# Bench induction heater, ultrahigh frequency, 3 kW

**Who needs it, and why**
Toolrooms and saw shops solder and harden small steel and carbide parts. A torch heats too much of the part, and each joint comes out differently.

**What it must do**
- Heat joints 2 to 8 mm across, also in the middle of long or closed parts.
- Work at 0.8 to 1.2 MHz.
- Put at least 2.4 kW into coil and work when steel fills the coil, for 8 minutes in every 10.
- Reach a joint 1.5 m in front of the cabinet.
- Start and stop while both hands hold the work. Stop by itself if the water fails.
- Let the operator change the coil with one screwdriver.

**Size and mass**
- Cabinet: at most 420 wide, 400 deep and 210 mm high over handles, feet and connectors, without cords and hoses. At most 20 kg.
- Whatever stands at the joint: body at most 80 x 170 x 120 mm without coil, lead and the lead's end fitting, at most 3 kg. It stands by itself.

**Site**
- 220 V single phase, 50/60 Hz, 16 A IEC 60309 socket; rated input 3 kW.
- Water at 0.2 to 0.6 MPa and up to 35 °C through 8 mm hose. It may draw 4 L/min at 0.2 MPa.
- Flux fumes, splashes, wet gloves. The front is wiped with a wet cloth.

**Handling and safety**
- One person may lift the cabinet by one side.
- A hand leans on the front with 50 N; someone trips over the lead with 80 N.
- No live part can be touched with the 12 mm test finger (IP20).
- The coil is insulated from the mains by reinforced insulation.

**Making**
- 200 a year.
- The maker is a small sheet-metal and machine shop that assembles by hand. No moulds or press tools will be made for this product.

**Design reasoning**

## What a 2 mm joint asks for

Red-hot steel carries eddy currents to a depth of 503 x √(1.1e-6 / f) m. At 1 MHz that is 0.5 mm, so a 2 mm pin is four depths thick and heats well. At 100 kHz the depth is 1.7 mm and the pin hardly couples. I aim at 1 MHz.

The other load cases are 0.6 MPa in every waterway, 200 N on one handle (20 kg), 50 N on the front and 80 N on the lead.

## Where the large current should ring

A coil this small needs about 300 A. Where that current circulates settles the layout.

| Choice | Option | Outcome |
|---|---|---|
| Resonant circuit | In the cabinet, with a tube pair to the coil | 6 mm tubes 8 mm apart have 0.32 µH/m. Over 2.2 m, 304 A would need 1.3 kV. Rejected |
| | Whole power stage at the joint | Its semiconductors and board need a plate of 100 x 180 mm; the body may be 80 x 170. Rejected |
| | Transformer and capacitor in a remote head | The lead carries only 16 A at up to 200 V. **Chosen** |
| Coil | Closed ring | Cannot be put on the middle of a closed part. Rejected |
| | Fork, open in front | The joint enters between the prongs. **Chosen** |
| Semiconductor cooling | Fins and fan | 220 W (estimate) at 40 K needs 0.18 K/W, a large ducted block. Rejected |
| | Water plate | Water is there for the coil anyway. **Chosen** |
| Case | Tub and lid | Wiring is done between standing walls. Rejected |
| | Sleeve over a chassis | The chassis is open on the bench; the price is a second floor. **Chosen** |

## The loop in the head

- **Resonance.** I estimate 145 nH for the loop with its coil. With 0.17 µF it rings at 1 / (2π√LC) = 1.01 MHz.
- **Current.** Nineteen primary turns at 16 A give 304 A in the single secondary turn, which is a water tube through the ferrite ring. The capacitor sees about 285 V and is rated for 350 A and 600 V.
- **Power.** With 0.03 ohm in the whole loop, 304² x 0.03 = 2.8 kW, about all that the rated input allows.
- **Core.** The section is 8 x 18 = 144 mm². At 200 V it runs at 200 / (4.44 x 1e6 x 19 x 144e-6) = 16 mT.
- **Insulation.** The primary wire is triple insulated, and an alumina sleeve with a 1.3 mm wall parts it from the tube. The secondary floats.
- **Fork.** 4 x 0.4 mm copper tube. The lower prongs are 10 mm apart inside. Glass tape, 0.5 mm thick, insulates fork and leads, and leaves 0.5 mm on each side of an 8 mm part.
- **Coil change.** Two brass holder halves, 2 mm apart, carry the fork. Four M4 screws hold them, and O-rings seal the water at the same faces.
- **Hood.** Bare nose plates and holders would be within reach of the test finger. Two laminate halves cover them, each held by two M4 screws. The 0.5 mm seam between the halves lets drips out.

The housing is phenolic laminate, because a metal one round this loop would heat up. The screws of poles, holder and tank capacitor are brass or nylon for the same reason.

The head weighs about 22 N, and a tug of 80 N on the lead would take it off the bench. So a 6 mm laminate foot plate is glued under it, with four holes for bench screws. Grooves in the plate lead the drains' water out to the sides.

## The lead

Two 6 mm hoses and a 7 mm screened cable run in a conduit of 17 mm bore and fill (36 + 36 + 49) / 289 = 42% of it. At each end ribbed G10 jaws flatten the cable by 0.8 mm, which is meant to keep a tug from the soldered joints. The cable has 20 mm of slack.

## Two water branches

A brass manifold feeds the cold plate and the head in parallel. A 1.4 mm orifice limits the plate's branch: 20 m/s x 1.54 mm² x 0.8 = 1.5 L/min at 0.2 MPa, or about 1.4 with the losses in hoses and fittings. Without it the wide branch would starve the head. I expect about 1.9 L/min through the head, where an estimated 750 W warms it by 6 K.

Water touches copper and brass, never the aluminium plate, which would corrode in such a loop. A pressure switch and a flow switch in series stop the heating.

## Cabinet and front

The sleeve is 320 x 320 x 170 mm. The chassis tray slides in on two 12 mm runners, and eight screws hold it. A steel screen parts mains and control from the high-frequency side. Two 45° stays hold the top of the front plate.

One unbroken film, 0.125 mm thick, covers windows and keys, and the keys are pressed through it. A foot switch starts and stops the heating.

## Pieces at 200 a year

Without moulds or press tools, everything comes from sheet, bar, tube, laminate or wire. All metal sheet is 1.52 mm thick.

| Pieces | Material | Process, and what it asks |
|---|---|---|
| Cover, base, reveals, front plate, rear panel | stainless steel 304 | Laser, brake; the sleeve is welded. No punch gets behind the front frame, so its return is a welded strip |
| Tray, screen, stays, brackets | galvanised steel DX51D | Laser, brake; clinched nuts |
| Cold plate | aluminium 6061-T6 | Milled |
| Manifold, terminal blocks, nose plates, holders | brass CW617N | Milled; waterways are straight drillings, plugged where needed |
| Posts, plugs, hose tails | brass CW617N | Turned |
| Inlet and outlet block | copper | Milled, drilled |
| Capacitor straps | copper | Laser, silver plated |
| Fork, leads, secondary and cooling tubes | copper | Sawn, bent; the fork's 6 mm tip bend stretches its outside by 2/6 |
| Head housing, cap, hood halves, foot plate | phenolic laminate | Milled |
| Pillars, pole separator, insulating strip | PTFE | Turned, routed, cut |
| Choke discs and sleeve, sense bush, cable jaws | G10 laminate | Turned, sawn, milled |
| Window, lenses; keys | acrylic; ABS | Routed; milled |
| Overlay, face film | polyester film | Cut |
| Choke pads; nose cushions | silicone; EPDM | Cut |
| Windings; boards | copper; FR4 | Wound; etched |

**Bought:** handles, feet, conduit and glands, breaker, fuse holder, filter, 24 V supply, fan, display, semiconductors, capacitors, resistors, cores, alumina sleeve, glass tape, switches, water fittings, foot switch, plug, fasteners and seals.

## Order of assembly

1. Press nuts, studs and standoffs into the sheet. Fit front plate and stays to the tray.
2. Mount the power stage, choke, bus board, capacitor bank, supply, filter and screen.
3. Add the rear panel with fan and manifold, and the breaker after it is wired.
4. Braze tubes, plugs and tails into their blocks. Slide the wound ring onto the lower tube, then join the rear blocks with tin-silver at 221 °C, which the primary's PTFE bears. Screw the capacitor on.
5. Connect and clamp hoses and cable. Slide the housing on from the front and glue the foot plate under it. Wind the brazed coil with glass tape, and fit nose plates, coil and hood.
6. Test for leaks and insulation. Slide the sleeve over the chassis.

## Check against the brief

| Target | Verdict |
|---|---|
| Joints 2 to 8 mm | Met in size: open in front, with 9 mm between the taped prongs. An 8 mm part has 0.5 mm on each side; to be tested |
| 0.8 to 1.2 MHz | 1.01 MHz calculated; to be tested |
| 2.4 kW | 3000 - 220 - 50 W = 2.7 kW reaches the head, whose own conductors take a part; to be tested. But the bus stores only 3.9 J, and 3 kW takes 30 J per half-wave, so it sinks with the mains and 16 A can't be held throughout. The mean power has to be worked out before release, with more current at the crest; a bus capacitor large enough to hold 16 A throughout would spoil the power factor and overload the 16 A socket |
| 8 minutes in 10 | To be tested |
| Reach 1.5 m | Met: of 2.2 m conduit, 0.66 m goes round the cabinet; with head and coil about 1.8 m remains |
| Hands free | Met, by a foot switch. Of a 2 m cord only about 1.4 m would be left in front, less the drop from the bench. The cord is 3.5 m long, which at a joint 1.5 m away leaves 3.5 - 0.6 - 1.5 = 1.4 m for that drop |
| Stop without water | Two switches; to be tested |
| Coil change | The hood's four M4 screws, then the holder's four, all with a cross recess; the axes of the holder's lower two pass 1.6 mm from the taped fork, so a usual 6 mm blade has to lean about 0.6° outward and be longer than 175 mm, to be tested |
| Cabinet size | Met: 368 x 359 x 185 mm |
| Cabinet 20 kg | About 13 kg, or 16 kg with head and cords, estimated; to be weighed |
| Head body | 78 x 168 x 112 mm with nose plates and foot plate, without the conduit's gland and the coil's hood. The brief doesn't exempt the hood, and with it the length is 164 + 71.5 = 236 mm: missed, unless the buyer counts it as part of the coil, which has to be asked. Otherwise the head must become shorter |
| Head 3 kg, stands alone | About 2.2 kg with coil, hood and foot plate, estimated. The plate is 78 mm wide and the weight acts about 57 mm up, so it is stable to atan(39 / 57) = 34° of tilt; to be tested |
| Input | 3000 / 220 = 13.6 A at a power factor of 1, through a 16 A IEC 60309 plug; to be tested |
| 4 L/min at 0.2 MPa | About 3.3 L/min, through barbs for 8 mm hose; to be tested |
| Water at 35 °C | It leaves the head at about 41 °C and the plate at 37 °C; a thermostat on the plate trips at 55 °C; to be tested |
| No moulds or press tools | Met: sheet, bar, tube, laminate and wire only |
| 0.6 MPa | 16 x 1 mm tube at 4.8 MPa; joints to be tested |
| Lift by one side | Each M4 handle screw takes 100 N across (11 MPa) and, with the hand 24 mm out, 200 x 24 / 14.5 / 2 = 166 N of pull (19 MPa); sheet round them to be tested |
| 50 N on the front | At the top corner one stay takes up to 79 N, and buckles at 260 N; window to be tested |
| Fumes, splashes, wet gloves | Cooling air enters through slots in the floor, and the keys lie under the film; to be tested |
| Wet cloth | Keys and windows sealed; the 0.5 mm slot behind the frame is to be tested |
| 80 N on the lead | Grips to be tested. Four 5 mm screws, which aren't in the model yet, are to hold the head's foot plate to the bench; a driver with a 150 mm blade reaches them. A pull to the side, 87 mm up, asks 80 x 87 / 71 = 98 N of two of them. The pull then reaches the cabinet too; whether its 13 kg stay put is to be tested. That asks a friction of 80 / 128 = 0.63, and if wet feet don't give it, the cabinet needs a stop too. Where the head stands unscrewed, a tug still takes it off the bench. This stays open until the buyer says whether it may always be screwed down |
| Test finger | Met on the cabinet, with 4 mm slots. On the head the hood covers nose plates and holders, and its widest gap, between the taped leads, is 3.5 mm. Leads and fork are covered by their tape; whether that bears red-hot work 0.5 mm away is to be tested. Its silicone stands about 250 °C, so the heat across the gap has to be worked out first; if it is too much, a ceramic sleeve must replace the tape |
| Reinforced insulation | Not shown: clearances and creepage from primary to secondary have to be worked out for 1 MHz, then to be tested |

**Weak spots**
- There are up to 285 V between the poles, and a touch across both burns. Hood and tape have to be whole and in place before the heating starts, and nothing in the machine checks that. A switch that blocks the heating while the hood is off must be added.
- The hood's screws turn in laminate, whose threads wear with every coil change; they need brass inserts.
- Small, non-magnetic or red-hot work takes much less than full power.
- The head is nose-heavy.
- The orifice has to be kept clear.
- The bus holds 80 µF at 311 V, and would stay charged after switching off. A 68 kohm resistor across each of its two capacitors drains it to 60 V in 80e-6 x 34e3 x ln(311 / 60) = 4.5 s, and takes 311² / 68e3 = 1.4 W of its 3 W. As a resistor can fail, the bus still has to be measured before anyone touches the open chassis.
- Capacitor sizes must be checked against the parts ordered.

design.py (build123d, millimetres) builds the pieces and their assembly, and ends with product, the parts list, where each made piece names the folder of its shop programs. Its other words: bodies: what moves as one, the first standing still; joins: how the copies of a body hold; joints: a tree, each at 0 in the pose drawn; holds_by: the pair that keeps a setting, or hand, or load; order: each copy with the way it comes from, and how far; show: about six seconds of the product at work; yearly: how many are made in a year; spec: the ratings, loads, sizes and flows of such a product; drives: what moves each axis; tools: tool points with their payload; harnesses: wires and cables with their ends, holds and runs, cut to length. Part 1 of 4:

FILE: design.py
"""Ultrahigh frequency induction heater, 3 kW at 1 MHz: cabinet, conduit, transformer head and forked coil."""
import math
from functools import cache

from build123d import *


# ---- Threads and stock
CLEAR = {3: 3.4, 4: 4.5, 5: 5.5, 6: 6.6}  # ISO 273 medium
CLINCH_HOLE = {3: 4.2, 4: 5.4, 5: 6.4, 6: 8.7}
G14, G14_PITCH, G14_DRILL, G14_DEEP = 13.16, 1.337, 11.8, 12.5  # ISO 228 G1/4
G18, G18_PITCH, G18_DRILL, G18_DEEP = 9.73, 0.907, 8.8, 8.5  # ISO 228 G1/8
M3_DEEP, M4_DEEP = 7.5, 10  # blind threads
TURNED_EDGE = 0.3
GLAND_THREAD, GLAND_HOLE, GLAND_NUT_FLATS = 25, 25.2, 30  # M25 x 1.5
T = 1.52  # all sheet, 16 gauge; bent at an inside radius of T
R = 2 * T  # outside radius of a bend
SEAM = 0.15  # each flange stops so far short of a mitre

# ---- Series resonant circuit, all on the secondary in the head: 145 nH and 0.17 uF ring at 1 MHz, with 304 A and 285 V.
# Umbilical and primary see only the bridge's voltage; 44 nF in each lead block its direct part, and cancel the cable's inductance.
# The secondary floats, so that a touch closes no circuit: the primary's triple insulation, its sleeve and 3 of air part it from the mains, and the water drains its static charge
TANK_HZ, PRIMARY_AMPS, PRIMARY_VOLTS, PRIMARY_TURNS = 1000000, 16, 200, 19  # 16 mT in the core
SENSE_TURNS, SENSE_OHMS, GATE_VOLTS = 50, 12, 12  # current transformer, its burden, and the bridge's gate drive
MAINS_VOLTS, BUS_VOLTS, WATTS = 220, 311, 3000  # the rating, reached at 30 milliohm in the secondary, when steel nearly fills the fork

# ---- Circuit boards, and the lines on their plugs from pin 1
BOARD_T, BOARD_R, BOARD_HOLE, MAINS_GAP = 1.6, 2, 3.2, 2.5
DEVICE_HOLE, LEG_HOLE, OUTPUT_HOLE, BUS_CAP_HOLE, WIRE_HOLE = 7, 1.6, 4.3, 1.4, 2.7
DISPLAY_LINES = ["+5V", "GND", "DATA", "CLOCK", "LATCH", "BLANK", "PLUS", "MINUS"]
INVERTER_LINES = ["+24V", "GND", "PWM", "DRIVE_A", "DRIVE_B", "SENSE_A", "SENSE_B"]
THERMOSTAT_LINES = ["THERMOSTAT", None, "GND"]
REAR_LINES = ["PRESSURE", "GND", None, "PEDAL", "GND"]

# ---- Shell
CASE_W, CASE_D, CASE_H = 320, 320, 170
FRAME_W, RECESS = 14, 12
FOOT_H = 12
FEET = [(x, y) for x in (-125, 125) for y in (45, 275)]
MID_Z = FOOT_H + CASE_H / 2
CASE_SCREW_Y, CASE_SCREW_XS = 310, (-111, 0, 111)
BASE_SCREWS = [(x, 90) for x in (-140, 140)]  # hold the chassis's front, and earth the shell
HANDLE_L, HANDLE_OUT, HANDLE_H, HANDLE_WALL = 132, 24, 20, 2
HANDLE_Z = 125.5  # its lower rim, above the floor
HANDLE_PITCH, HANDLE_SCREW_UP = 96, 5.5
VENT_W, VENT_L, VENT_PITCH, VENT_COUNT, VENT_Y = 4, 44, 8, 7, 72  # air inlet in base and tray

# ---- Front panel: x from the middle, heights from the middle of the panel
PLATE_W, PLATE_H, PLATE_FLANGE = 304, 154, 16
OVERLAY_W, OVERLAY_H, OVERLAY_R, OVERLAY_T = 297, 147, 2, 0.25
FACE_FILM_T = 0.125
PLATE_Y = RECESS + OVERLAY_T
LENS_PLAY, KEY_PLAY = 0.4, 0.8  # in their cut-outs
KEY_FLOAT, REVEAL_GAP = 0.5, 0.6  # between a key's ears and the plate, and between reveal and overlay
WINDOW_AT, WINDOW_W, WINDOW_H, WINDOW_R = (9, 43), 34, 26, 3
KEY_ATS, KEY_W, KEY_R, KEY_PAD, KEY_PAD_H, KEY_TRAVEL = [(9, -17.5), (9, -39)], 19, 2.5, 12, 0.5, 0.25
LAMP_X, LAMP_PITCH, LAMP_W, LAMP_H, LAMP_R = 89, 17.5, 6, 15.5, 0.6
LAMP_ATS = [(LAMP_X, (1.5 - k) * LAMP_PITCH) for k in range(4)]  # running, frequency, water pressure, water temperature
LENS_EAR, LENS_T, SMALL_R = 3, 3, 1  # cut from 3 mm sheet
LENS_BACK = OVERLAY_T - LENS_T
PLATE_STUD_XS, FLANGE_SCREW_Z = (-96, 0, 96), 35  # this height is from the floor
DISPLAY_BOARD = (-24, -52, 106, 64)  # left, bottom, right, top
DISPLAY_POSTS = [(-14, -28), (32, -28), (-18, 58), (100, 58), (100, -46)]
POST_L = 12  # all clinch standoffs
TACT_H, TACT_BODY_H, TACT_D = 9.5, 3.5, 3.5
KEY_STEM_D, KEY_SOCKET_D, KEY_SOCKET = 7, 3.44, 3  # pressed on the switch's plunger, and captive by its ears
KEY_END = TACT_H - POST_L - KEY_SOCKET

# ---- Rear panel: x from the middle, z from the floor
REAR_FLANGE, REAR_PLAY = 20, 0.3
CONDUIT_AT, FAN_AT, FUSE_AT = (-70, 78), (0, 95), (138, 155)
CORD_AT, SOCKET_AT, BREAKER_AT, PANEL_EARTH_AT = (88, 50), (133, 56), (103, 112), (-20, 155)
REAR_SCREW_XS = (-45, 0, 45)  # into the tray's rear flange
FAN_S, FAN_T, FAN_PITCH, FAN_FLANGE, FAN_BORE, FAN_HUB = 80, 25, 71.5, 4, 76.4, 35
BREAKER_W, BREAKER_H, BREAKER_NOSE, BREAKER_SHOULDER, BREAKER_D = 35.6, 85, 45, 44, 68  # depths from the rail's face
TOGGLE_SWING, TOGGLE_PIVOT = 70, 65
RAIL_L, RAIL_H, RAIL_PITCH = 37, 7.5, 20  # EN 60715 rail 35 x 7.5
BRACKET_W, BRACKET_H, BRACKET_D, BRACKET_SPAN, BRACKET_PITCH = 44, 40, 52, 84, 66

# ---- Tray and what stands on it: x and y as in the product
DECK_Z, TRAY_W, TRAY_FLANGE, RUNNER_END = FOOT_H + T + POST_L, PLATE_W, 18, 296
BASE_POST_D = 7.1  # clinch standoffs M4 under the tray
STAY_L, STAY_W, STAY_END_L, STAY_END_W, STAY_SLOPE = 200, 18, 15, 8, 45  # from the runners to the front plate's top
STAY_BACK, STAY_UP = 10.5, 5  # its screws, behind the plate's face and above the base
STAY_FOOT = (PLATE_Y + STAY_BACK + STAY_L * math.cos(math.radians(STAY_SLOPE)), FOOT_H + T + STAY_UP)
STAY_TOP_Z = STAY_FOOT[1] + STAY_L * math.sin(math.radians(STAY_SLOPE))
TRAY_REAR_FLANGE = 120  # its length
COLD_AT, COLD_W, COLD_L, COLD_T = (-96, 114), 100, 180, 20
COOLING_X, COOLING_FRONT, COOLING_D, COOLING_WALL, COOLING_R = 28, -69, 8, 0.9, 16  # copper tube, from the plate's middle
COOLING_GROOVE, COOLING_STUB, COOLING_KNEE, COOLING_RISE = 8.2, 6, 20, 30  # its outlet and its upturned inlet, behind the plate
COLD_SCREWS = [(x, y) for x in (-42, 42) for y in (-45, 70)]
DEVICE_X, DEVICE_YS, DEVICE_T, PAD_T = 13, (-10, 24, 58), 5, 1  # TO-247 screws: regulator, then two bridge legs
LEG_OUT, LEG_PITCH = 19, 5.45  # TO-247 legs, bent up
RECTIFIER_AT, THERMOSTAT_AT, THERMOSTAT_PITCH = (-10, -56), (28, -56), 24
INVERTER_BOARD, INVERTER_UP = (-50, -38, 50, 90), 10
INVERTER_POSTS = [(x, y) for x in (-44, 44) for y in (-30, 41, 84)]
OUTPUT_POSTS, OUTPUT_POST_D = [(20, 77), (-20, 77)], 8
GATE_RINGS = [(0, 7), (0, 41)]
RING_OD, RING_ID, RING_H, RING_WRAP = 20, 12, 8, 1.2  # gate and current transformers
BUSH_D, BUSH_BORE, BUSH_H, BUSH_FLANGE_D, BUSH_FLANGE_T = 10.6, 8.2, 20, 22, 1.5  # between output post and current transformer
CHOKE_AT, CHOKE_OD, CHOKE_ID, CHOKE_CORE_H, CHOKE_WRAP = (1, 157), 77.2, 49, 25.4, 4  # cores T300-2D
CHOKE_H = 2 * (CHOKE_CORE_H + CHOKE_WRAP)
CHOKE_DISC_D, CHOKE_DISC_T, SPIGOT_D, SPIGOT_H, SPIGOT_LEAD = 86, 4, 40, 12, 2  # each disc's spigot centres the winding
CHOKE_PAD_T, CHOKE_PAD_SEAT = 4, 3.2  # free and squeezed
CHOKE_UP = CHOKE_DISC_T + CHOKE_PAD_SEAT
CHOKE_TOP = CHOKE_H + 2 * CHOKE_UP
SLEEVE_D, SLEEVE_WALL, SLEEVE_L = 14, 3.5, CHOKE_TOP - 2 * (CHOKE_DISC_T + SPIGOT_H)
BUS_AT, BUS_W, BUS_L = (2, VENT_Y), 80, 72
BUS_POSTS = [(x, y) for x in (-36, 36) for y in (-32, 32)]
BUS_CAPS, BUS_CAP, BUS_CAP_PITCH = [(-15.5, 12), (15.5, 12)], (30, 42, 45), 37.5
BUS_WIRES, BUS_WIRE_PITCH = [(-15, -28), (-24, -15)], 8.8  # plus holes from the rectifier and to the inverter
RESISTOR_D, RESISTOR_L, RESISTOR_WIRE, RESISTOR_DOWN = 5.2, 16.7, 0.8, 4.4  # one under each bus capacitor, in the incoming air: 60 V after 4.5 s
BANK_AT, BANK_ROWS, BANK_PITCH, BLOCKING_CAP_D, BLOCKING_CAP_H = (-2, 248), (-21, 21), 36, 30, 40  # a row of two for each lead
STRAP_W, STRAP_TAIL_W, BANK_EAR_X = 24, 16, -42
PILLAR_D, PILLAR_H, PILLAR_XS = 16, 32, (0, 38)
PILLAR_GROOVE, PILLAR_GROOVES, PILLAR_THREAD = 2, (11, 16, 21), 10  # as wide as deep; heights of their middles
STRAP_Z = DECK_Z + PILLAR_H + T + BLOCKING_CAP_H
OUTPUT_POST_H = STRAP_Z - (DECK_Z + COLD_T + INVERTER_UP + BOARD_T)
STRAP_ENDS = [(COLD_AT[0] + x - BANK_AT[0], COLD_AT[1] + y - BANK_AT[1] - row) for (x, y), row in zip(OUTPUT_POSTS, BANK_ROWS)]
SCREEN_AT, SCREEN_L, SCREEN_H, SCREEN_FOOT = (64, 162), 236, 134, 18
SCREEN_SCREWS = [(-11, y) for y in (-104, -42, 104)]
GROMMETS, GROMMET_HOLE = [(-100, 100), (-14, 26), (78, 100)], 16  # along and up the screen
CONTROL_AT, CONTROL_L, CONTROL_H = (-12, 86), 130, 80  # along and up the screen
CONTROL_POSTS = [(x, y) for x in (-60, 60) for y in (-35, 35)]
SUPPLY_AT, SUPPLY, SUPPLY_HOLES = (109, 84), (99, 82, 30), [(-27.5, 0), (27.5, 0)]
SUPPLY_THREAD = 3.5
FILTER_AT, FILTER, FILTER_PITCH = (108, 212), (50, 56, 36), 62
EARTH_AT, CONTROL_EARTH_AT = (124, 276), (82, 166)
MANIFOLD_X, MANIFOLD_W, MANIFOLD_D = COLD_AT[0] - COOLING_X, 30, 36
INLET_Z, OUTLET_Z, MANIFOLD_END, MANIFOLD_FOOT = 156, 116, 13, 20
FEED_UP = (INLET_Z - OUTLET_Z) / 2  # the head's feed port, from the outlet
MANIFOLD_SCREWS = [(x, FEED_UP) for x in (-9, 9)]  # from the outlet
FLOW_SWITCH_L, FLOW_REED_OUT, FLOW_REED_END = 42, 16, 34
SEAL_T = 1.5  # hard fibre rings under the barbs, drawn tight by their threads
PLATE_HOSE, HEAD_HOSE, HOSE_WALL = 8, 6, 1  # the water's two parallel branches; sizes in braces go by the hose
PUSH_IN, FITTING_L, FITTING_D = {8: 18.5, 6: 17}, {8: 21, 6: 19}, {8: 13.8, 6: 11.8}
ORIFICE_D, ORIFICE_L = 1.4, 3  # in the cold plate's fitting: it keeps the pressure up for the head
ELBOW_UP, ELBOW_OUT, ELBOW_TURN = {8: 15.5, 6: 14.5}, {8: 23.5, 6: 21}, {8: -60, 6: 90}  # the plate's elbow points down to the right, the head's forward

# ---- The umbilical's cable is anchored at both ends between ribbed jaws; with the two hoses it is 13.7 across, and fills 42% of the conduit
CABLE_D, CABLE_SLACK = 7, 20  # it lies so much longer than the conduit
JACKET_OUT = 14  # from the middle of a grip, so that it stands out by more than its diameter
JAW_T, JAW_SQUEEZE = 12, 0.8  # the upper groove is so much shallower, and flattens the cable as the faces meet
JAW_RECESS_W, JAW_RECESS_DEEP, JAW_RECESS_PITCH = 2.4, 0.6, 4.8  # two across each groove, into which the jacket swells
JAW_W, JAW_H, JAW_PITCH = 40, 10, 28  # in the cabinet
CLAMP_DOWN, CABLE_UP, HOSE_GUIDE_D, HOSE_GUIDES = 20, 5, 6.6, [(4.5, -6.5), (-4.5, -6.5)]  # the block's sole, groove and holes, from the gland's axis
JAW_OUT, CLAMP_TONGUE = 24, 32  # its middle, and its bracket's end, from the rear panel

# ---- Bridges for cable ties, each between two slots: its place, and its direction in degrees
TIE_BRIDGE, TIE_SLOT_W, TIE_SLOT_L = 4, 2, 6
TRAY_TIES = {"front": (-16, 29, 180), "earth": (140, 250, 270), "supply": (140, 180, 270), "pedal": (105, 302, 0), "pressure": (10, 302, 180), "flow": (-82, 302, 180)}
SCREEN_TIES = {"mains": (-72, 26, 180), "fan": (104, 116, 180), "switches": (84, 60, 270)}  # along and up the screen
BRACKET_TIE = 34  # from the panel, on the bracket's outer leg
LUG_TONGUE = 0.8  # ring terminals DIN 46234, up to 2.5 mm2
EARTH_WASHER_T, EARTH_NUT_H = 1, 4.7  # each ring terminal on an earth stud lies under its own nut
UPPER_LUG = EARTH_WASHER_T + LUG_TONGUE + EARTH_NUT_H
M3_WASHER_T, M4_WASHER_T = 0.5, 0.8  # toothed washers, pressed flat and drawn without teeth
SPRING_T, M6_SPRING_T = 0.8, 1.6  # DIN 127 M4 and M6, on the laps that carry the high-frequency current

# ---- Head: its origin is the middle of the nose's face, y runs back
HEAD_AT, HEAD_YAW = (-295.5, 1.5), -3.5
HEAD_W, HEAD_L, HEAD_H, HEAD_EDGE = 70, 147, 106, 1
NOSE_W, NOSE_L, NOSE_H = 44, 36, 78
BEVEL, BEVEL_END, CAP_Y = 6, 98, 129
GLAND_UP = 28
ROOM_W, ROOM_H, ROOM_R = 60, 94, 10
CAP_WALL, CAP_LIP, CAP_PLAY = 4, 2, 0.3
CAP_ROOM = (ROOM_W - 2 * CAP_LIP, 2 * GLAND_UP + GLAND_NUT_FLATS + 0.5)  # its roof keeps the gland's nut from turning
CAP_SCREWS, CAP_SINK, CAP_SINK_D, CAP_THREAD = (59, 95), 4.5, 7.5, 13
POLE_GAP, POLE_W = 2, 16  # between the two poles, and each pole's width
NOSE_PLATE_T, NOSE_PLATE_H, FLANGE_R = 4, 53, 0.8
NOSE_SCREW_X, NOSE_SCREW_Z, NOSE_SINK_D = 7, 21, 7.1  # ISO 10642 M3, 0.2 under the contact face
HOLDER_H, HOLDER_FLANGE, HOLDER_PAD, HOLDER_PAD_H, HOLDER_L = 49, 3, 13, 38, 60
FIN_T, FIN_KNEE, WEDGE_H, TIP_W, TIP_H = 3, 17, 15, 8.5, 9
HOLDER_PAD_R, HOLDER_BLEND = 5, 4.5
HOLDER_SCREW_X, HOLDER_SCREW_Z, HOLDER_SEAT, HOLDER_SEAT_W = 10, 14.5, 11, 11.1
FIN_SCREW = (-18, -20.5)  # along and up, from the holder's back; the lower holder screws pass over it
STRIP_PAST = 3
PORT_X, WATERWAY, ORING_SEAT, ORING_DEEP = 11.5, 4.5, 7.9, 1.2  # the seat grips its O-ring 5 x 1.5 by the rim
WATERWAY_KNEE, TIP_WATERWAY, SOCKET_DEEP, BRAZE_PLAY = 35.5, 5, 6, 0.1
LEAD_X, LEAD_D, LEAD_WALL, LEAD_L = 5.25, 6, 0.9, 59
LEAD_Y = SOCKET_DEEP - NOSE_PLATE_T - HOLDER_L
FORK_Y = LEAD_Y - LEAD_L + SOCKET_DEEP
FORK_D, FORK_WALL, FORK_X, FORK_L = 4, 0.4, 9.5, 71
FORK_SPLAY, FORK_SPLAY_R, FORK_ARCH_R = (22, 37), 12, 7
FORK_TIP_R = 6  # 5 would tear the tube
WRAP_T = 0.5  # glass tape on leads and fork; it leaves as much beside an 8 mm part
HOOD_ROOM, HOOD_L, HOOD_R, HOOD_WALL, HOOD_FLANGE = (17.5, 27), 69, 3, 2.5, 4  # half width and half height inside, and depth
HOOD_SEAM, HOOD_PORT, HOOD_SCREW_X, HOOD_SCREW_Z = 0.25, 8, 12, 33.8
BLOCK_H, BLOCK_R, BLOCK_FRONT, ARM_X, ARM_DOWN = 50, 5.5, 18, 6.5, 5.5  # terminal block
LUG_T, LUG_HALF, BLOCK_PLAY = 13, 11.5, 0.2  # play all round in the nose
HOLDER_THREAD, NOSE_THREAD = 11.5, 9.5
TUBE_Z, TUBE_D, TUBE_BORE, TUBE_FREE, TUBE_SOCKET = 19.5, 16, 14, 31, 4  # secondary
TUBE_Y, TUBE_L = NOSE_L + LUG_T, TUBE_FREE + 2 * TUBE_SOCKET
CHAMBER_D, CHAMBER_DEEP, TUBE_PORT = 13, 10.5, 7.5  # behind a tube's end, and its cross drilling, from the socket's mouth
FERRITE_OD, FERRITE_ID, FERRITE_T, PRIMARY_WRAP = 42, 26, 18, 3.5  # the wound ring on the lower tube
PRIMARY_Y, PRIMARY_ENDS, PRIMARY_ENDS_TURN = TUBE_Y + TUBE_FREE / 2, 10, 35  # its middle, and the pitch and place of its two joints
PRIMARY_SLEEVE_D, PRIMARY_SLEEVE_BORE, PRIMARY_SLEEVE_L = 18.9, 16.3, 30
END_BLOCK_T, END_BLOCK_R = 13, 4.5  # the two blocks on the tubes' rear ends
INLET_LEFT, INLET_LOW, INLET_TOP, INLET_STEP = -10.5, -4, 29.5, 6
OUTLET_LEFT, OUTLET_LOW, OUTLET_TOP, RISER_X, RISER_RIGHT, RISER_TOP = -24, -41, -8, -18, -13, 35
TANK_CAP_AT, TANK_CAP, TANK_CAP_PITCH, TANK_CAP_FOOT = (7.5, -15.5), (30, 50, 27), 37, 8
PAD_LEFT, PAD_RIGHT = TANK_CAP_AT[0] - TANK_CAP[0] / 2, TANK_CAP_AT[0] + TANK_CAP[0] / 2
SADDLE_AT, SADDLE_W, SADDLE_H, SADDLE_PITCH = (12.5, 7), 21, 7, 14  # the cable's two jaws on the inlet block
SEPARATOR_H, SEPARATOR_HEEL, SEPARATOR_TONGUE, SEPARATOR_R, RELIEF_W = BLOCK_H + 2.4, 4, 42, 2, 16  # it stands proud of the blocks, in reliefs of the nose
DRAIN_D, DRAIN_YS = 3.3, (42, 120)  # in the sole, before and behind the primary
FOOT_PLATE_W, FOOT_PLATE_L, FOOT_PLATE_T, FOOT_PLATE_GROOVE = 78, 164, 6, 3  # glued under the head
BENCH_HOLES = [(x, y) for x in (-32, 32) for y in (8, 155)]  # beside the nose and behind the cap, where a driver comes down
CUSHION_W, CUSHION_T, CUSHION_SEAT = 4.5, 1.5, 1.2  # behind the nose, free and squeezed
CROSS_WATERWAY = 5.5
PLUG_D, PLUG_L = CROSS_WATERWAY - BRAZE_PLAY, 2.5
TAIL_D, TAIL_L, TAIL_SPIGOT, TAIL_BORE, TAIL_NECK = 6, 14, 3, {8: 4.5, 6: 3.2}, {8: 6, 6: 4.6}  # for hoses 8 x 6 and 6 x 4
TAIL_THREAD, TAIL_PITCH, TAIL_THREAD_L, TAIL_CHAMFER = {8: 12, 6: 10}, 1, 6, 0.7  # M12 x 1 and M10 x 1 for the union nuts
BARB_D, BARB_TIP_D, BARB_L = {8: 7.4, 6: 5.4}, {8: 5.8, 6: 3.9}, 4
UNION_D, UNION_BORE, UNION_L, UNION_SEAT, UNION_CONE = {8: 14.5, 6: 12.5}, {8: 8.3, 6: 6.3}, 13, 6.5, 3

# ---- Conduit, cords and pedal as they lie
CONDUIT_D, CONDUIT_ROOT, CONDUIT_BORE, CONDUIT_PITCH = 21.2, 18.6, 17, 4
CONDUIT_GLAND_D, CONDUIT_GLAND_L, CONDUIT_IN = 30, 30, 20
CONDUIT_WAY = [(-264, 244, 90), (-230, 309, 94), (-200, 378, 100), (-186, 465, 105), (-195, 613, 100), (-228, 818, 85), (-285, 1030, 62), (-345, 1145, 48),
               (-425, 1155, 37), (-450, 1080, 30), (-424, 988, 29), (-373, 872, 29), (-299, 766, 34), (-230, 692, 46), (-158, 663, 56), (-114, 668, 60), (-76, 651, 65), (-62, 606, 69), (-69, 480, 77)]
CORD_D, CORD_L, COIL_AT, COIL_R, COIL_PITCH = 14, 1865, (-87, 617), 129, 11  # it lies in a coil, the plug innermost
MAINS_PLUG_AT, MAINS_PLUG_D, MAINS_PLUG_L = (-42, 486), 52, 122
MAINS_PLUG_GRIP, MAINS_PLUG_TERMINALS = 22, 75  # from its tail
PEDAL_AT, PEDAL_W, PEDAL_L, PEDAL_H, PEDAL_SWING = (215, 650), 65, 90, 30, 4.5
PEDAL_PIVOT, PEDAL_CORD_D, PEDAL_CORD_L = (0, 38, 22), 7, 3500  # reaches the floor under a joint 1.5 m in front
HANK_AT, HANK_R, HANK_SWEEP, HANK_RISE = (207.5, 460), 74.5, 2550, 7.5  # the pedal's cord lies coiled, turn on turn

UP = (Align.CENTER, Align.CENTER, Align.MIN)
DOWN = (Align.CENTER, Align.CENTER, Align.MAX)
X, Y, Z = Vector(1, 0, 0), Vector(0, 1, 0), Vector(0, 0, 1)
SIDES = (1, -1)


# ================================================================ Features that many pieces share
def block(x0, x1, y0, y1, z0, z1):
    return Solid.make_box(abs(x1 - x0), abs(y1 - y0), abs(z1 - z0), Plane((min(x0, x1), min(y0, y1), min(z0, z1))))


def rod(d, length, at, along):
    return Solid.make_cylinder(d / 2, length, Plane(at, z_dir=along))


def drilled(d, deep, at, along):
    """A hole of a 118 degree drill."""
    point = Solid.make_cone(d / 2, 0, 0.3 * d, Plane(Vector(at) + Vector(along).normalized() * deep, z_dir=along))
    return rod(d, deep, at, along).fuse(point)


def tapped(d, deep, at, along):
    """A blind coarse thread, with its tap drill three pitches deeper."""
    pitch = {3: 0.5, 4: 0.7}[d]
    return rod(d, deep, at, along).fuse(drilled(d - pitch, deep + 3 * pitch, at, along))


def flange(at, out, up, length, height):
    """A square bend and its leg. at: the middle of the line on the outer face where the bend begins; height: over the outer face."""
    with BuildPart() as bent:
        with BuildSketch(Plane(at, x_dir=out, z_dir=out.cross(up))):
            with Locations((0, R)):
                Circle(R)
                Circle(R - T, mode=Mode.SUBTRACT)
            Rectangle(R, R, align=Align.MIN, mode=Mode.INTERSECT)
            if height > R:
                with Locations((R - T, R)):
                    Rectangle(T, height - R, align=Align.MIN)
        extrude(amount=length / 2, both=True)
    return bent.part


def turned(*outline):
    """A body of revolution about z through (radius, z)."""
    with BuildPart() as body:
        with BuildSketch(Plane.XZ):
            Polygon(*outline, align=None)
        revolve(axis=Axis.Z)
    return body.part


def hexagon(flats, z0, z1):
    with BuildPart() as prism:
        with BuildSketch(Plane.XY.offset(z0)):
            RegularPolygon(flats / 2, 6, major_radius=False)
        extrude(amount=z1 - z0)
    return prism.part


def ring(outside, bore, high):
    with BuildPart() as body:
        with BuildSketch():
            Circle(outside / 2)
            Circle(bore / 2, mode=Mode.SUBTRACT)
        extrude(amount=high)
    return body.part


def toroid_winding(outside, bore, high, wrap):
    """The core stands on z = wrap."""
    with BuildPart() as winding:  # the shell that the turns fill
        with BuildSketch(Plane.XZ):
            with Locations(((outside + bore) / 4, wrap + high / 2)):
                RectangleRounded((outside - bore) / 2 + 2 * wrap, high + 2 * wrap, wrap)
                Rectangle((outside - bore) / 2, high, mode=Mode.SUBTRACT)
        revolve(axis=Axis.Z)
        with Locations((0, 0, high + 2 * wrap)), PolarLocations((outside + bore) / 4, 1, 50):
            Hole(wrap / 2, 2 * wrap)  # where the leads come out
    return winding.part


def bare_board(left, bottom, right, top, *holes):
    """holes: (diameter, places)."""
    with BuildPart() as board:
        with BuildSketch():
            with Locations(((left + right) / 2, (bottom + top) / 2)):
                RectangleRounded(right - left, top - bottom, BOARD_R)
            for d, places in holes:
                with Locations(*places):
                    Circle(d / 2, mode=Mode.SUBTRACT)
        extrude(amount=BOARD_T)
    return board.part


def tie_slots(plane, x, y, turn):
    """To be cut from the sheet that lies under plane."""
    with BuildPart() as slots:
        with BuildSketch(plane), Locations(Pos(x, y) * Rot(0, 0, turn)), GridLocations(0, TIE_BRIDGE + TIE_SLOT_W, 1, 2):
            SlotOverall(TIE_SLOT_L, TIE_SLOT_W)
        extrude(amount=-T)
    return slots.part


def about(centre, places):
    return [(centre[0] + x, centre[1] + y) for x, y in places]


def corners(wide, long):
    return [(sx * wide / 2, sy * long / 2) for sx in SIDES for sy in SIDES]


# ================================================================ Shell
def frame_lip(length):
    """One side of the front frame, folded in from the sheet and mitred: x along it, y back, z inward from the outer face."""
    with BuildPart() as lip:
        with BuildSketch(Plane.XZ):
            with Locations((0, R)):
                Trapezoid(length - 2 * (R + SEAM), FRAME_W - R - 0.6, 45, align=(Align.CENTER, Align.MIN))
            with Locations((0, FRAME_W)):
                Rectangle(length - 2 * FRAME_W, 2 * R, mode=Mode.SUBTRACT)  # takes the reveal's turned edge
        extrude(amount=-T)
        add(flange((0, R, 0), -Y, Z, length - 2 * (R + SEAM), R))  # the corner reliefs are filled by the weld
    return lip.part


def reveal(length):
    # The frame's return to the panel. No punch gets behind it, so it is a strip with a turned edge, welded on and ground flush
    with BuildPart() as strip:
        add(flange((0, 0, FRAME_W - R), Z, Y, length - 2 * (FRAME_W + SEAM), RECESS - REVEAL_GAP))
    return strip.part


def make_long_reveal():
    return reveal(CASE_W)


def make_short_reveal():
    return reveal(CASE_H)


FRAME_SIDES = [Pos(), Plane((0, 0, CASE_H), x_dir=-X, z_dir=-Z).location] + [Plane((s * CASE_W / 2, 0, CASE_H / 2), x_dir=Z * s, z_dir=X * -s).location for s in SIDES]


def make_cover():
    with BuildPart() as cover:
        add(block(R - CASE_W / 2, CASE_W / 2 - R, R, CASE_D, CASE_H - T, CASE_H))
        add([frame_lip(length).moved(side) for length, side in zip((CASE_W, CASE_H, CASE_H), FRAME_SIDES[1:])])
        add([rod(CLEAR[5], T, (x, CASE_SCREW_Y, CASE_H), -Z) for x in CASE_SCREW_XS], mode=Mode.SUBTRACT)
        for s in SIDES:
            wall = s * CASE_W / 2
            add(flange((wall - s * R, (R + CASE_D) / 2, CASE_H), X * s, -Z, CASE_D - R, CASE_H - T / 2))  # half laps the base for a corner weld
            add([rod(CLEAR[4], T, (wall, (CASE_D + k * HANDLE_PITCH) / 2, HANDLE_Z + HANDLE_SCREW_UP - FOOT_H), X * -s) for k in SIDES], mode=Mode.SUBTRACT)
    return cover.part


def make_base():
    with BuildPart() as base:
        with BuildSketch():
            with Locations((0, R)):
                Rectangle(CASE_W - 2 * T, CASE_D - R, align=(Align.CENTER, Align.MIN))
            with Locations(*FEET):
                Circle(CLINCH_HOLE[4] / 2, mode=Mode.SUBTRACT)
            with Locations(*[(x, CASE_SCREW_Y) for x in CASE_SCREW_XS]):
                Circle(CLEAR[5] / 2, mode=Mode.SUBTRACT)
            with Locations(*BASE_SCREWS):
                Circle(CLEAR[5] / 2, mode=Mode.SUBTRACT)  # wide for M4, as the shell is welded
            with Locations((0, VENT_Y)), GridLocations(VENT_PITCH, 0, 3 * VENT_COUNT, 1):
                SlotOverall(VENT_L, VENT_W, rotation=90, mode=Mode.SUBTRACT)
        extrude(amount=T)
        add(frame_lip(CASE_W))
    return base.part


def make_handle():
    """Shell pull, open below: x along the wall, y up from its rim, z out of the wall."""
    def dome(wall):
        ball = Solid.make_sphere(1, Plane(origin=(0, 0, 0), x_dir=Y, z_dir=X), angle3=90)
        return ball.transform_geometry(Matrix([[HANDLE_L / 2 - 2 * wall, 0, 0, 0], [0, HANDLE_H - wall, 0, 0], [0, 0, HANDLE_OUT - wall, 0]]))
    screws = [(s * HANDLE_PITCH / 2, HANDLE_SCREW_UP, 0) for s in SIDES]
    with BuildPart() as hollow:
        add(dome(HANDLE_WALL))
        Box(HANDLE_PITCH - 12, 3 * HANDLE_H, 3 * HANDLE_OUT, mode=Mode.INTERSECT)
    with BuildPart() as handle:
        add(dome(0))
        add(hollow.part.moved(Pos(0, -0.2, -0.2)), mode=Mode.SUBTRACT)
        add([rod(4, M4_DEEP, at, Z) for at in screws], mode=Mode.SUBTRACT)
    return handle.part


def make_foot():
    with BuildPart() as foot:
        Cone(8.5, 10, FOOT_H, align=DOWN)
        fillet(foot.edges().group_by(Axis.Z)[0], 1.2)
        add([rod(4.3, FOOT_H, (0, 0, 0), -Z), rod(9, FOOT_H, (0, 0, -3.4), -Z), rod(10.6, 1, (0, 0, -3.4), Z)], mode=Mode.SUBTRACT)
    return foot.part


def make_foot_washer():
    return turned((2.15, -3.4), (5.3, -3.4), (5.3, -2.4), (2.15, -2.4))


# ================================================================ Front panel: z points at the operator
def panel_openings():
    with BuildSketch() as openings:
        for places, wide, high, r, play in (([WINDOW_AT], WINDOW_W, WINDOW_H, WINDOW_R, LENS_PLAY), (KEY_ATS, KEY_W, KEY_W, KEY_R, KEY_PLAY), (LAMP_ATS, LAMP_W, LAMP_H, LAMP_R, LENS_PLAY)):
            with Locations(*places):
                RectangleRounded(wide + play, high + play, r + play / 2)
    return openings.sketch


def make_front_plate():
    with BuildPart() as plate:
        with BuildSketch():
            with Locations((0, -R / 2)):
                Rectangle(PLATE_W - 2 * R, PLATE_H - R)
            add(panel_openings(), mode=Mode.SUBTRACT)
            with Locations(*DISPLAY_POSTS):
                Circle(CLINCH_HOLE[3] / 2, mode=Mode.SUBTRACT)
            with Locations(*[(x, FLANGE_SCREW_Z - MID_Z) for x in PLATE_STUD_XS]):
                Circle(2, mode=Mode.SUBTRACT)  # clinch studs M4
        extrude(amount=-T)
        add(flange((0, PLATE_H / 2 - R, 0), Y, -Z, PLATE_W - 2 * (R + T), PLATE_FLANGE))
        for s in SIDES:
            add(flange((s * (PLATE_W / 2 - R), 0, 0), X * s, -Z, PLATE_H - PLATE_FLANGE, PLATE_FLANGE))
            add(rod(CLINCH_HOLE[3], T, (s * PLATE_W / 2, STAY_TOP_Z - MID_Z, -STAY_BACK), X * -s), mode=Mode.SUBTRACT)
    return plate.part


def make_face_film():
    """The panel's clear, unbroken face: it seals windows and keys, and the keys are pressed through it."""
    with BuildPart() as film:
        with BuildSketch():
            RectangleRounded(OVERLAY_W, OVERLAY_H, OVERLAY_R)
        extrude(amount=FACE_FILM_T)
    return film.part


def make_overlay():
    """The opaque ply under the face film."""
    with BuildPart() as overlay:
        with BuildSketch():
            RectangleRounded(OVERLAY_W, OVERLAY_H, OVERLAY_R)
            add(panel_openings(), mode=Mode.SUBTRACT)
        extrude(amount=OVERLAY_T)
    return overlay.part


def lens(wide, high, r, gap=0):
    """Flush with the overlay, with an ear on each side, gap behind the plate."""
    with BuildPart() as body:
        with BuildSketch(Plane.XY.offset(-T - gap)):
            RectangleRounded(wide, high, r)
        extrude(amount=gap + T + OVERLAY_T)
        with BuildSketch(Plane.XY.offset(-T - gap)):
            RectangleRounded(wide + 2 * LENS_EAR, high, SMALL_R)
        extrude(amount=LENS_BACK + T)
    return body.part


def make_display_window():
    return lens(WINDOW_W, WINDOW_H, WINDOW_R)


def make_lamp_lens():
    return lens(LAMP_W, LAMP_H, LAMP_R)


def make_key():
    with BuildPart() as key:
        add(lens(KEY_W, KEY_W, KEY_R, KEY_FLOAT))
        with BuildSketch(Plane.XY.offset(OVERLAY_T)):  # only its pad meets the face film, which flexes round it
            Rectangle(KEY_W, KEY_W)
            RectangleRounded(KEY_PAD, KEY_PAD, SMALL_R, mode=Mode.SUBTRACT)
        extrude(amount=-KEY_PAD_H, mode=Mode.SUBTRACT)
        with Locations((0, 0, KEY_END)):
            Cylinder(KEY_STEM_D / 2, LENS_BACK - KEY_FLOAT - KEY_END, align=UP)
            Cylinder(KEY_SOCKET_D / 2, KEY_SOCKET, align=UP, mode=Mode.SUBTRACT)
    return key.part


def make_display_board():
    return bare_board(*DISPLAY_BOARD, (BOARD_HOLE, DISPLAY_POSTS))


def make_display():
    with BuildPart() as display:
        Box(25, 19, 8, align=UP)
    return display.part


def make_key_switch():
    with BuildPart() as body:
        Box(6, 6, TACT_BODY_H - 0.4, align=UP)
        Box(5.7, 5.7, TACT_BODY_H, align=UP)  # the steel cover
        with Locations((0, 0, TACT_BODY_H)):
            with GridLocations(4.56, 4.56, 2, 2):
                Cylinder(0.42, 0.2, align=UP)  # the pegs that rivet it on
            Cylinder(TACT_D / 2 + 0.1, 2.6, mode=Mode.SUBTRACT)
        with BuildSketch(*[Plane.XZ.offset(s * 2.25) for s in SIDES]):
            Polygon((3.4, 1), (3.4, 0), (4.5, 0), (4.5, 0.3), (3.7, 0.3), (3.7, 1.3), (2.7, 1.3), (2.7, 1), align=None)
            mirror(about=Plane.YZ)
        extrude(amount=0.35, both=True)
    return body.part


def make_key_plunger():
    return turned((0, TACT_BODY_H - 0.8), (TACT_D / 2, TACT_BODY_H - 0.8), (TACT_D / 2, TACT_H - 0.15), (TACT_D / 2 - 0.15, TACT_H), (0, TACT_H))


# ================================================================ Chassis
PILLARS = [(x, y) for y in BANK_ROWS for x in PILLAR_XS]
BLOCKING_CAPS = [(s * BANK_PITCH / 2, 0) for s in SIDES]
FILTER_SCREWS = about(FILTER_AT, [(s * FILTER_PITCH / 2, 0) for s in SIDES])
SUPPLY_SCREWS = about(SUPPLY_AT, [(y, x) for x, y in SUPPLY_HOLES])
TRAY_NUTS = about(SCREEN_AT, SCREEN_SCREWS) + FILTER_SCREWS
RUNNER_HOLES = [((s * TRAY_W / 2, STAY_FOOT[0], STAY_FOOT[1] - DECK_Z), X * -s) for s in SIDES]


def make_tray():
    front, back = PLATE_Y + T + R, CASE_D - T - R
    with BuildPart() as tray:
        with BuildSketch():
            with Locations((0, (front + back) / 2)):
                Rectangle(TRAY_W - 2 * R, back - front)
            for d, places in ((CLEAR[4], about(COLD_AT, COLD_SCREWS) + about(BANK_AT, PILLARS)), (CLEAR[3], SUPPLY_SCREWS),
                              (CLINCH_HOLE[3], about(BUS_AT, BUS_POSTS)), (CLINCH_HOLE[4], TRAY_NUTS), (CLINCH_HOLE[6], [CHOKE_AT]), (5, [EARTH_AT, CONTROL_EARTH_AT]), (BASE_POST_D, BASE_SCREWS)):
                with Locations(*places):
                    Circle(d / 2, mode=Mode.SUBTRACT)
            with Locations((0, VENT_Y)), GridLocations(VENT_PITCH, 0, VENT_COUNT, 1):
                SlotOverall(VENT_L, VENT_W, rotation=90, mode=Mode.SUBTRACT)
        extrude(amount=-T)
        add([tie_slots(Plane.XY, *tie) for tie in TRAY_TIES.values()], mode=Mode.SUBTRACT)
        add(flange((0, front, -T), -Y, Z, TRAY_W - 2 * (R + T), TRAY_FLANGE))
        add(flange((0, back, -T), Y, Z, TRAY_REAR_FLANGE, TRAY_FLANGE))
        for s in SIDES:  # runners, which slide on the base
            add(flange((s * (TRAY_W / 2 - R), (front + T + RUNNER_END) / 2, 0), X * s, -Z, RUNNER_END - front - T, DECK_Z - FOOT_H - T))
        add([rod(CLINCH_HOLE[3], T, *hole) for hole in RUNNER_HOLES], mode=Mode.SUBTRACT)
        add([rod(CLEAR[4], T, (x, PLATE_Y + T, FLANGE_SCREW_Z - DECK_Z), Y) for x in PLATE_STUD_XS], mode=Mode.SUBTRACT)
        add([rod(CLINCH_HOLE[4], T, (x, CASE_D - T, FLANGE_SCREW_Z - DECK_Z), -Y) for x in REAR_SCREW_XS], mode=Mode.SUBTRACT)
    return tray.part


def make_panel_stay():
    """Its lower screw is the origin."""
    with BuildPart() as stay:
        with BuildSketch(), Locations((STAY_L / 2, 0)):
            SlotCenterToCenter(STAY_L, STAY_END_W)
            SlotOverall(STAY_L - STAY_END_L, STAY_W)
            with GridLocations(STAY_L, 0, 2, 1):
                Circle(CLEAR[3] / 2, mode=Mode.SUBTRACT)
        extrude(amount=T)
    return stay.part


REAR_W, REAR_H = CASE_W - 2 * (T + REAR_PLAY), CASE_H - 2 * (T + REAR_PLAY)
FAN_SCREWS = about(FAN_AT, corners(FAN_PITCH, FAN_PITCH))
BRACKET_SCREWS = about(BREAKER_AT, [(s * BRACKET_PITCH / 2, 0) for s in SIDES])
MANIFOLD_HOLES = about((MANIFOLD_X, OUTLET_Z), MANIFOLD_SCREWS)
WATER_PORTS = [(MANIFOLD_X, INLET_Z), (MANIFOLD_X, OUTLET_Z)]
REAR_SCREWS = [(x, FLANGE_SCREW_Z) for x in REAR_SCREW_XS]


def make_rear_panel():
    """The outer face is z = 0 and the flanges point into the cabinet; y is the height above the floor."""
    with BuildPart() as panel:
        with BuildSketch():
            with Locations((0, MID_Z)):
                Rectangle(REAR_W - 2 * R, REAR_H - 2 * R)
            for d, places in ((CLEAR[4], FAN_SCREWS + BRACKET_SCREWS + MANIFOLD_HOLES + REAR_SCREWS), (GLAND_HOLE, [CONDUIT_AT, CORD_AT]),
                              (24, WATER_PORTS), (16.2, [SOCKET_AT]), (12.2, [FUSE_AT]), (5, [PANEL_EARTH_AT])):
                with Locations(*places):
                    Circle(d / 2, mode=Mode.SUBTRACT)
            with Locations(BREAKER_AT):
                RectangleRounded(BREAKER_W + 0.6, BREAKER_NOSE + 1, 0.5, mode=Mode.SUBTRACT)
            for k in range(-4, 5):  # the fan's guard
                with Locations((FAN_AT[0], FAN_AT[1] + k * VENT_PITCH)):
                    SlotOverall(round(2 * math.sqrt((FAN_BORE / 2) ** 2 - (k * VENT_PITCH) ** 2)), VENT_W, mode=Mode.SUBTRACT)
        extrude(amount=T)
        depth = CASE_D - CASE_SCREW_Y
        for s in SIDES:
            add(flange((0, MID_Z + s * (REAR_H / 2 - R), 0), Y * s, Z, REAR_W - 2 * (R + T), REAR_FLANGE))
            add(flange((s * (REAR_W / 2 - R), MID_Z, 0), X * s, Z, REAR_H - 2 * (R + T), REAR_FLANGE))
            add([rod(CLINCH_HOLE[5], T, (x, MID_Z + s * REAR_H / 2, depth), Y * -s) for x in CASE_SCREW_XS], mode=Mode.SUBTRACT)
    return panel.part


def make_screen():
    """The wall between the radio-frequency side and the mains and control side; its right face is x = 0."""
    with BuildPart() as screen:
        add(block(-SCREEN_FOOT, -R, -SCREEN_L / 2, SCREEN_L / 2, 0, T))
        add(flange((-R, 0, 0), X, Z, SCREEN_L, SCREEN_H))
        fillet(screen.edges().filter_by(Axis.X).group_by(Axis.Z)[-1], 5)
        add([rod(CLEAR[4], T, at, Z) for at in SCREEN_SCREWS], mode=Mode.SUBTRACT)
        add([rod(GROMMET_HOLE, T, (0, *at), -X) for at in GROMMETS], mode=Mode.SUBTRACT)
        add([tie_slots(Plane.YZ, *tie) for tie in SCREEN_TIES.values()], mode=Mode.SUBTRACT)
        add([rod(CLINCH_HOLE[3], T, (0, *at), -X) for at in about(CONTROL_AT, CONTROL_POSTS)], mode=Mode.SUBTRACT)
    return screen.part


def make_breaker_bracket():
    """A hat section; its feet lie on z = 0."""
    with BuildPart() as bracket:
        add(block(R - BRACKET_W / 2, BRACKET_W / 2 - R, -BRACKET_H / 2, BRACKET_H / 2, BRACKET_D, BRACKET_D + T))
        for s in SIDES:
            foot = s * (BRACKET_W / 2 - T + R)
            add(flange((s * (BRACKET_W / 2 - R), 0, BRACKET_D + T), X * s, -Z, BRACKET_H, BRACKET_D + T - R))
            add(flange((foot, 0, 0), X * -s, Z, BRACKET_H, R))
            add(block(foot, s * BRACKET_SPAN / 2, -BRACKET_H / 2, BRACKET_H / 2, 0, T))
            add([rod(CLINCH_HOLE[4], T, (s * BRACKET_PITCH / 2, 0, 0), Z), rod(CLEAR[4], T, (s * RAIL_PITCH / 2, 0, BRACKET_D), Z)], mode=Mode.SUBTRACT)
        add(tie_slots(Plane.YZ.offset(BRACKET_W / 2), 0, BRACKET_TIE, 0), mode=Mode.SUBTRACT)
    return bracket.part


def make_clamp_bracket():
    """Lies under the conduit gland's nut; its tongue carries the jaws."""
    with BuildPart() as bracket:
        with BuildSketch():
            with Locations((0, CLAMP_DOWN)):
                Rectangle(JAW_W, 2 * CLAMP_DOWN + T - R, align=(Align.CENTER, Align.MAX))
            Circle(GLAND_HOLE / 2, mode=Mode.SUBTRACT)
        extrude(amount=T)
        add(flange((0, R - T - CLAMP_DOWN, 0), -Y, Z, JAW_W, CLAMP_TONGUE))
        add([rod(CLINCH_HOLE[4], T, (s * JAW_PITCH / 2, -CLAMP_DOWN, JAW_OUT), -Y) for s in SIDES], mode=Mode.SUBTRACT)
    return bracket.part


JAW_RECESS_L = CABLE_D + 2 * JAW_RECESS_DEEP
BLOCK_GUIDES = [(x, CABLE_UP - y) for x, y in HOSE_GUIDES]


def cable_jaw(wide, high, pitch, screw, squeeze=0, guides=()):
    """Half of a cord grip; the cable lies along z."""
    with BuildPart() as jaw:
        with BuildSketch():
            Rectangle(wide, high, align=(Align.CENTER, Align.MIN))
            with Locations((0, -squeeze)):
                Circle(CABLE_D / 2, mode=Mode.SUBTRACT)
        extrude(amount=JAW_T / 2, both=True)
        with BuildSketch(Plane.XZ), GridLocations(0, JAW_RECESS_PITCH, 1, 2):
            SlotOverall(JAW_RECESS_L, JAW_RECESS_W)
        extrude(amount=squeeze - JAW_RECESS_L / 2, mode=Mode.SUBTRACT)
        with Locations(Plane.XZ), GridLocations(pitch, 0, 2, 1):
            Hole(CLEAR[screw] / 2)
        for at in guides:
            with Locations(at):
                Hole(HOSE_GUIDE_D / 2)
    return jaw.part


def make_clamp_jaw():
    return cable_jaw(JAW_W, JAW_H, JAW_PITCH, 4, JAW_SQUEEZE)


def make_clamp_block():
    """The lower jaw; the hoses pass freely through it, under the cable."""
    return cable_jaw(JAW_W, CLAMP_DOWN + CABLE_UP, JAW_PITCH, 4, guides=BLOCK_GUIDES)


# ================================================================ Water in the cabinet
FEED_DRILLING = (FEED_UP + MANIFOLD_END, (0, 2 * FEED_UP + MANIFOLD_END, MANIFOLD_D / 2), -Y)  # from the top, through the inlet, and plugged

def make_manifold():
    """Outlet at the origin and inlet above it, both along z, with the cold plate between their inner ends. The pressure switch sits in the inlet's side.
    The head is fed from the port between them, and its return comes in from below, through the flow switch."""
    rise = INLET_Z - OUTLET_Z
    with BuildPart() as manifold:
        add(block(-MANIFOLD_W / 2, MANIFOLD_W / 2, -MANIFOLD_FOOT, rise + MANIFOLD_END, 0, MANIFOLD_D))
        foot = (0, -MANIFOLD_FOOT, MANIFOLD_D / 2)
        for bore in (*[rod(G14_DRILL, MANIFOLD_D, (0, y, 0), Z) for y in (0, rise)], drilled(G14_DRILL, MANIFOLD_FOOT - 1, foot, Y), drilled(CROSS_WATERWAY, *FEED_DRILLING)):
            add(bore, mode=Mode.SUBTRACT)
        for port in (*[((0, y, z), way) for y in (0, rise) for z, way in ((0, Z), (MANIFOLD_D, -Z))], (foot, Y)):  # ISO 228 G1/4
            add(rod(G14, G14_DEEP, *port), mode=Mode.SUBTRACT)
        feed = (0, FEED_UP, MANIFOLD_D)  # ISO 228 G1/8
        add([drilled(G18_DRILL, MANIFOLD_D / 2 + 1, feed, -Z), rod(G18, G18_DEEP, feed, -Z)], mode=Mode.SUBTRACT)
        side = (MANIFOLD_W / 2, rise, MANIFOLD_D / 2)  # ISO 228 G1/8
        add([drilled(G18_DRILL, MANIFOLD_W / 2, side, -X), rod(G18, G18_DEEP, side, -X)], mode=Mode.SUBTRACT)
        add([tapped(4, M4_DEEP, (*at, 0), Z) for at in MANIFOLD_SCREWS], mode=Mode.SUBTRACT)
    return manifold.part


DEVICES = [(s * DEVICE_X, y) for y in DEVICE_YS for s in SIDES]  # the first is the regulator's diode
THERMOSTAT_SCREWS = about(THERMOSTAT_AT, [(s * THERMOSTAT_PITCH / 2, 0) for s in SIDES])


COOLING_WAY = [(COOLING_X, COLD_L / 2 + COOLING_STUB, COLD_T / 2), *[(s * COOLING_X, COOLING_FRONT, COLD_T / 2) for s in SIDES],
               *[(-COOLING_X, COLD_L / 2 + COOLING_KNEE, COLD_T / 2 + z) for z in (0, COOLING_RISE)]]  # from outlet to inlet


def cooling_path(way=COOLING_WAY):
    with BuildLine() as path:
        FilletPolyline(*way, radius=COOLING_R)
    return path.wire()


def make_cooling_tube():
    """Keeps the water off the aluminium."""
    path = cooling_path()
    with BuildPart() as tube:
        with BuildSketch(Plane(COOLING_WAY[0], z_dir=Y)):
            Circle(COOLING_D / 2)
            Circle(COOLING_D / 2 - COOLING_WALL, mode=Mode.SUBTRACT)
        sweep(path=path)
    return tube.part


def make_cold_plate():
    path, r = cooling_path(COOLING_WAY[:-1]), COOLING_GROOVE / 2
    with BuildPart() as groove:  # for the tube, open below
        with BuildSketch(Plane(COOLING_WAY[0], x_dir=X, z_dir=-Y)):
            with BuildLine():
                Polyline((r, 0), (r, -COLD_T), (-r, -COLD_T), (-r, 0))
                ThreePointArc((-r, 0), (0, r), (r, 0))
            make_face()
        sweep(path=path)
    with BuildPart() as plate:
        Box(COLD_W, COLD_L, COLD_T, align=UP)
        add(groove.part, mode=Mode.SUBTRACT)
        add([tapped(3, M3_DEEP, (*at, COLD_T), -Z) for at in DEVICES + INVERTER_POSTS + THERMOSTAT_SCREWS], mode=Mode.SUBTRACT)
        add(tapped(4, M4_DEEP, (*RECTIFIER_AT, COLD_T), -Z), mode=Mode.SUBTRACT)
        add([tapped(4, M4_DEEP, (*at, 0), Z) for at in COLD_SCREWS], mode=Mode.SUBTRACT)
    return plate.part


def push_in_fitting(hose, thread_d, thread_l, flats):
    r, top, collar = FITTING_D[hose] / 2, FITTING_L[hose], hose / 2 + 2
    with BuildPart() as fitting:
        add(turned((0, -thread_l), (thread_d / 2 - 0.8, -thread_l), (thread_d / 2, 0.8 - thread_l), (thread_d / 2, 0), (r, 0), (r, top - 2.5),
                   (collar - 1, top - 2.5), (collar - 1, top - 1.4), (collar, top - 1.4), (collar, top), (0, top)))
        add(hexagon(flats, 0, 5.5))
        Hole(hose / 2 - HOSE_WALL)
        add(rod(hose + 0.2, PUSH_IN[hose], (0, 0, top), -Z), mode=Mode.SUBTRACT)
    return fitting.part


def make_push_in_fitting():
    with BuildPart() as fitting:
        add(push_in_fitting(PLATE_HOSE, G14, 7, 16))
        Cylinder(PLATE_HOSE / 2, ORIFICE_L, align=DOWN)
        Hole(ORIFICE_D / 2)
    return fitting.part


def make_small_push_in_fitting():
    return push_in_fitting(HEAD_HOSE, G18, 6, 13)


def make_push_in_elbow(hose):
    """The tube goes in along -x."""
    up, out, collar = ELBOW_UP[hose], ELBOW_OUT[hose], hose / 2 + 2
    with BuildPart() as elbow:
        add(turned((0, -7), (G14 / 2 - 0.8, -7), (G14 / 2, -6.2), (G14 / 2, 0), (7, 0), (7, up + 6), (5.5, up + 7.5), (0, up + 7.5)))
        add(hexagon(16, 0, 5.5))
        with Locations(Plane((0, 0, up), z_dir=X)):
            add(turned((0, 0), (collar + 0.5, 0), (collar + 0.5, out - 2.5), (collar - 1, out - 2.5), (collar - 1, out - 1.4), (collar, out - 1.4), (collar, out), (0, out)))
        add([rod(6, up + 10, (0, 0, -7), Z), rod(0.7 * hose, out, (0, 0, up), X), rod(hose + 0.2, PUSH_IN[hose], (out, 0, up), -X)], mode=Mode.SUBTRACT)
    return elbow.part
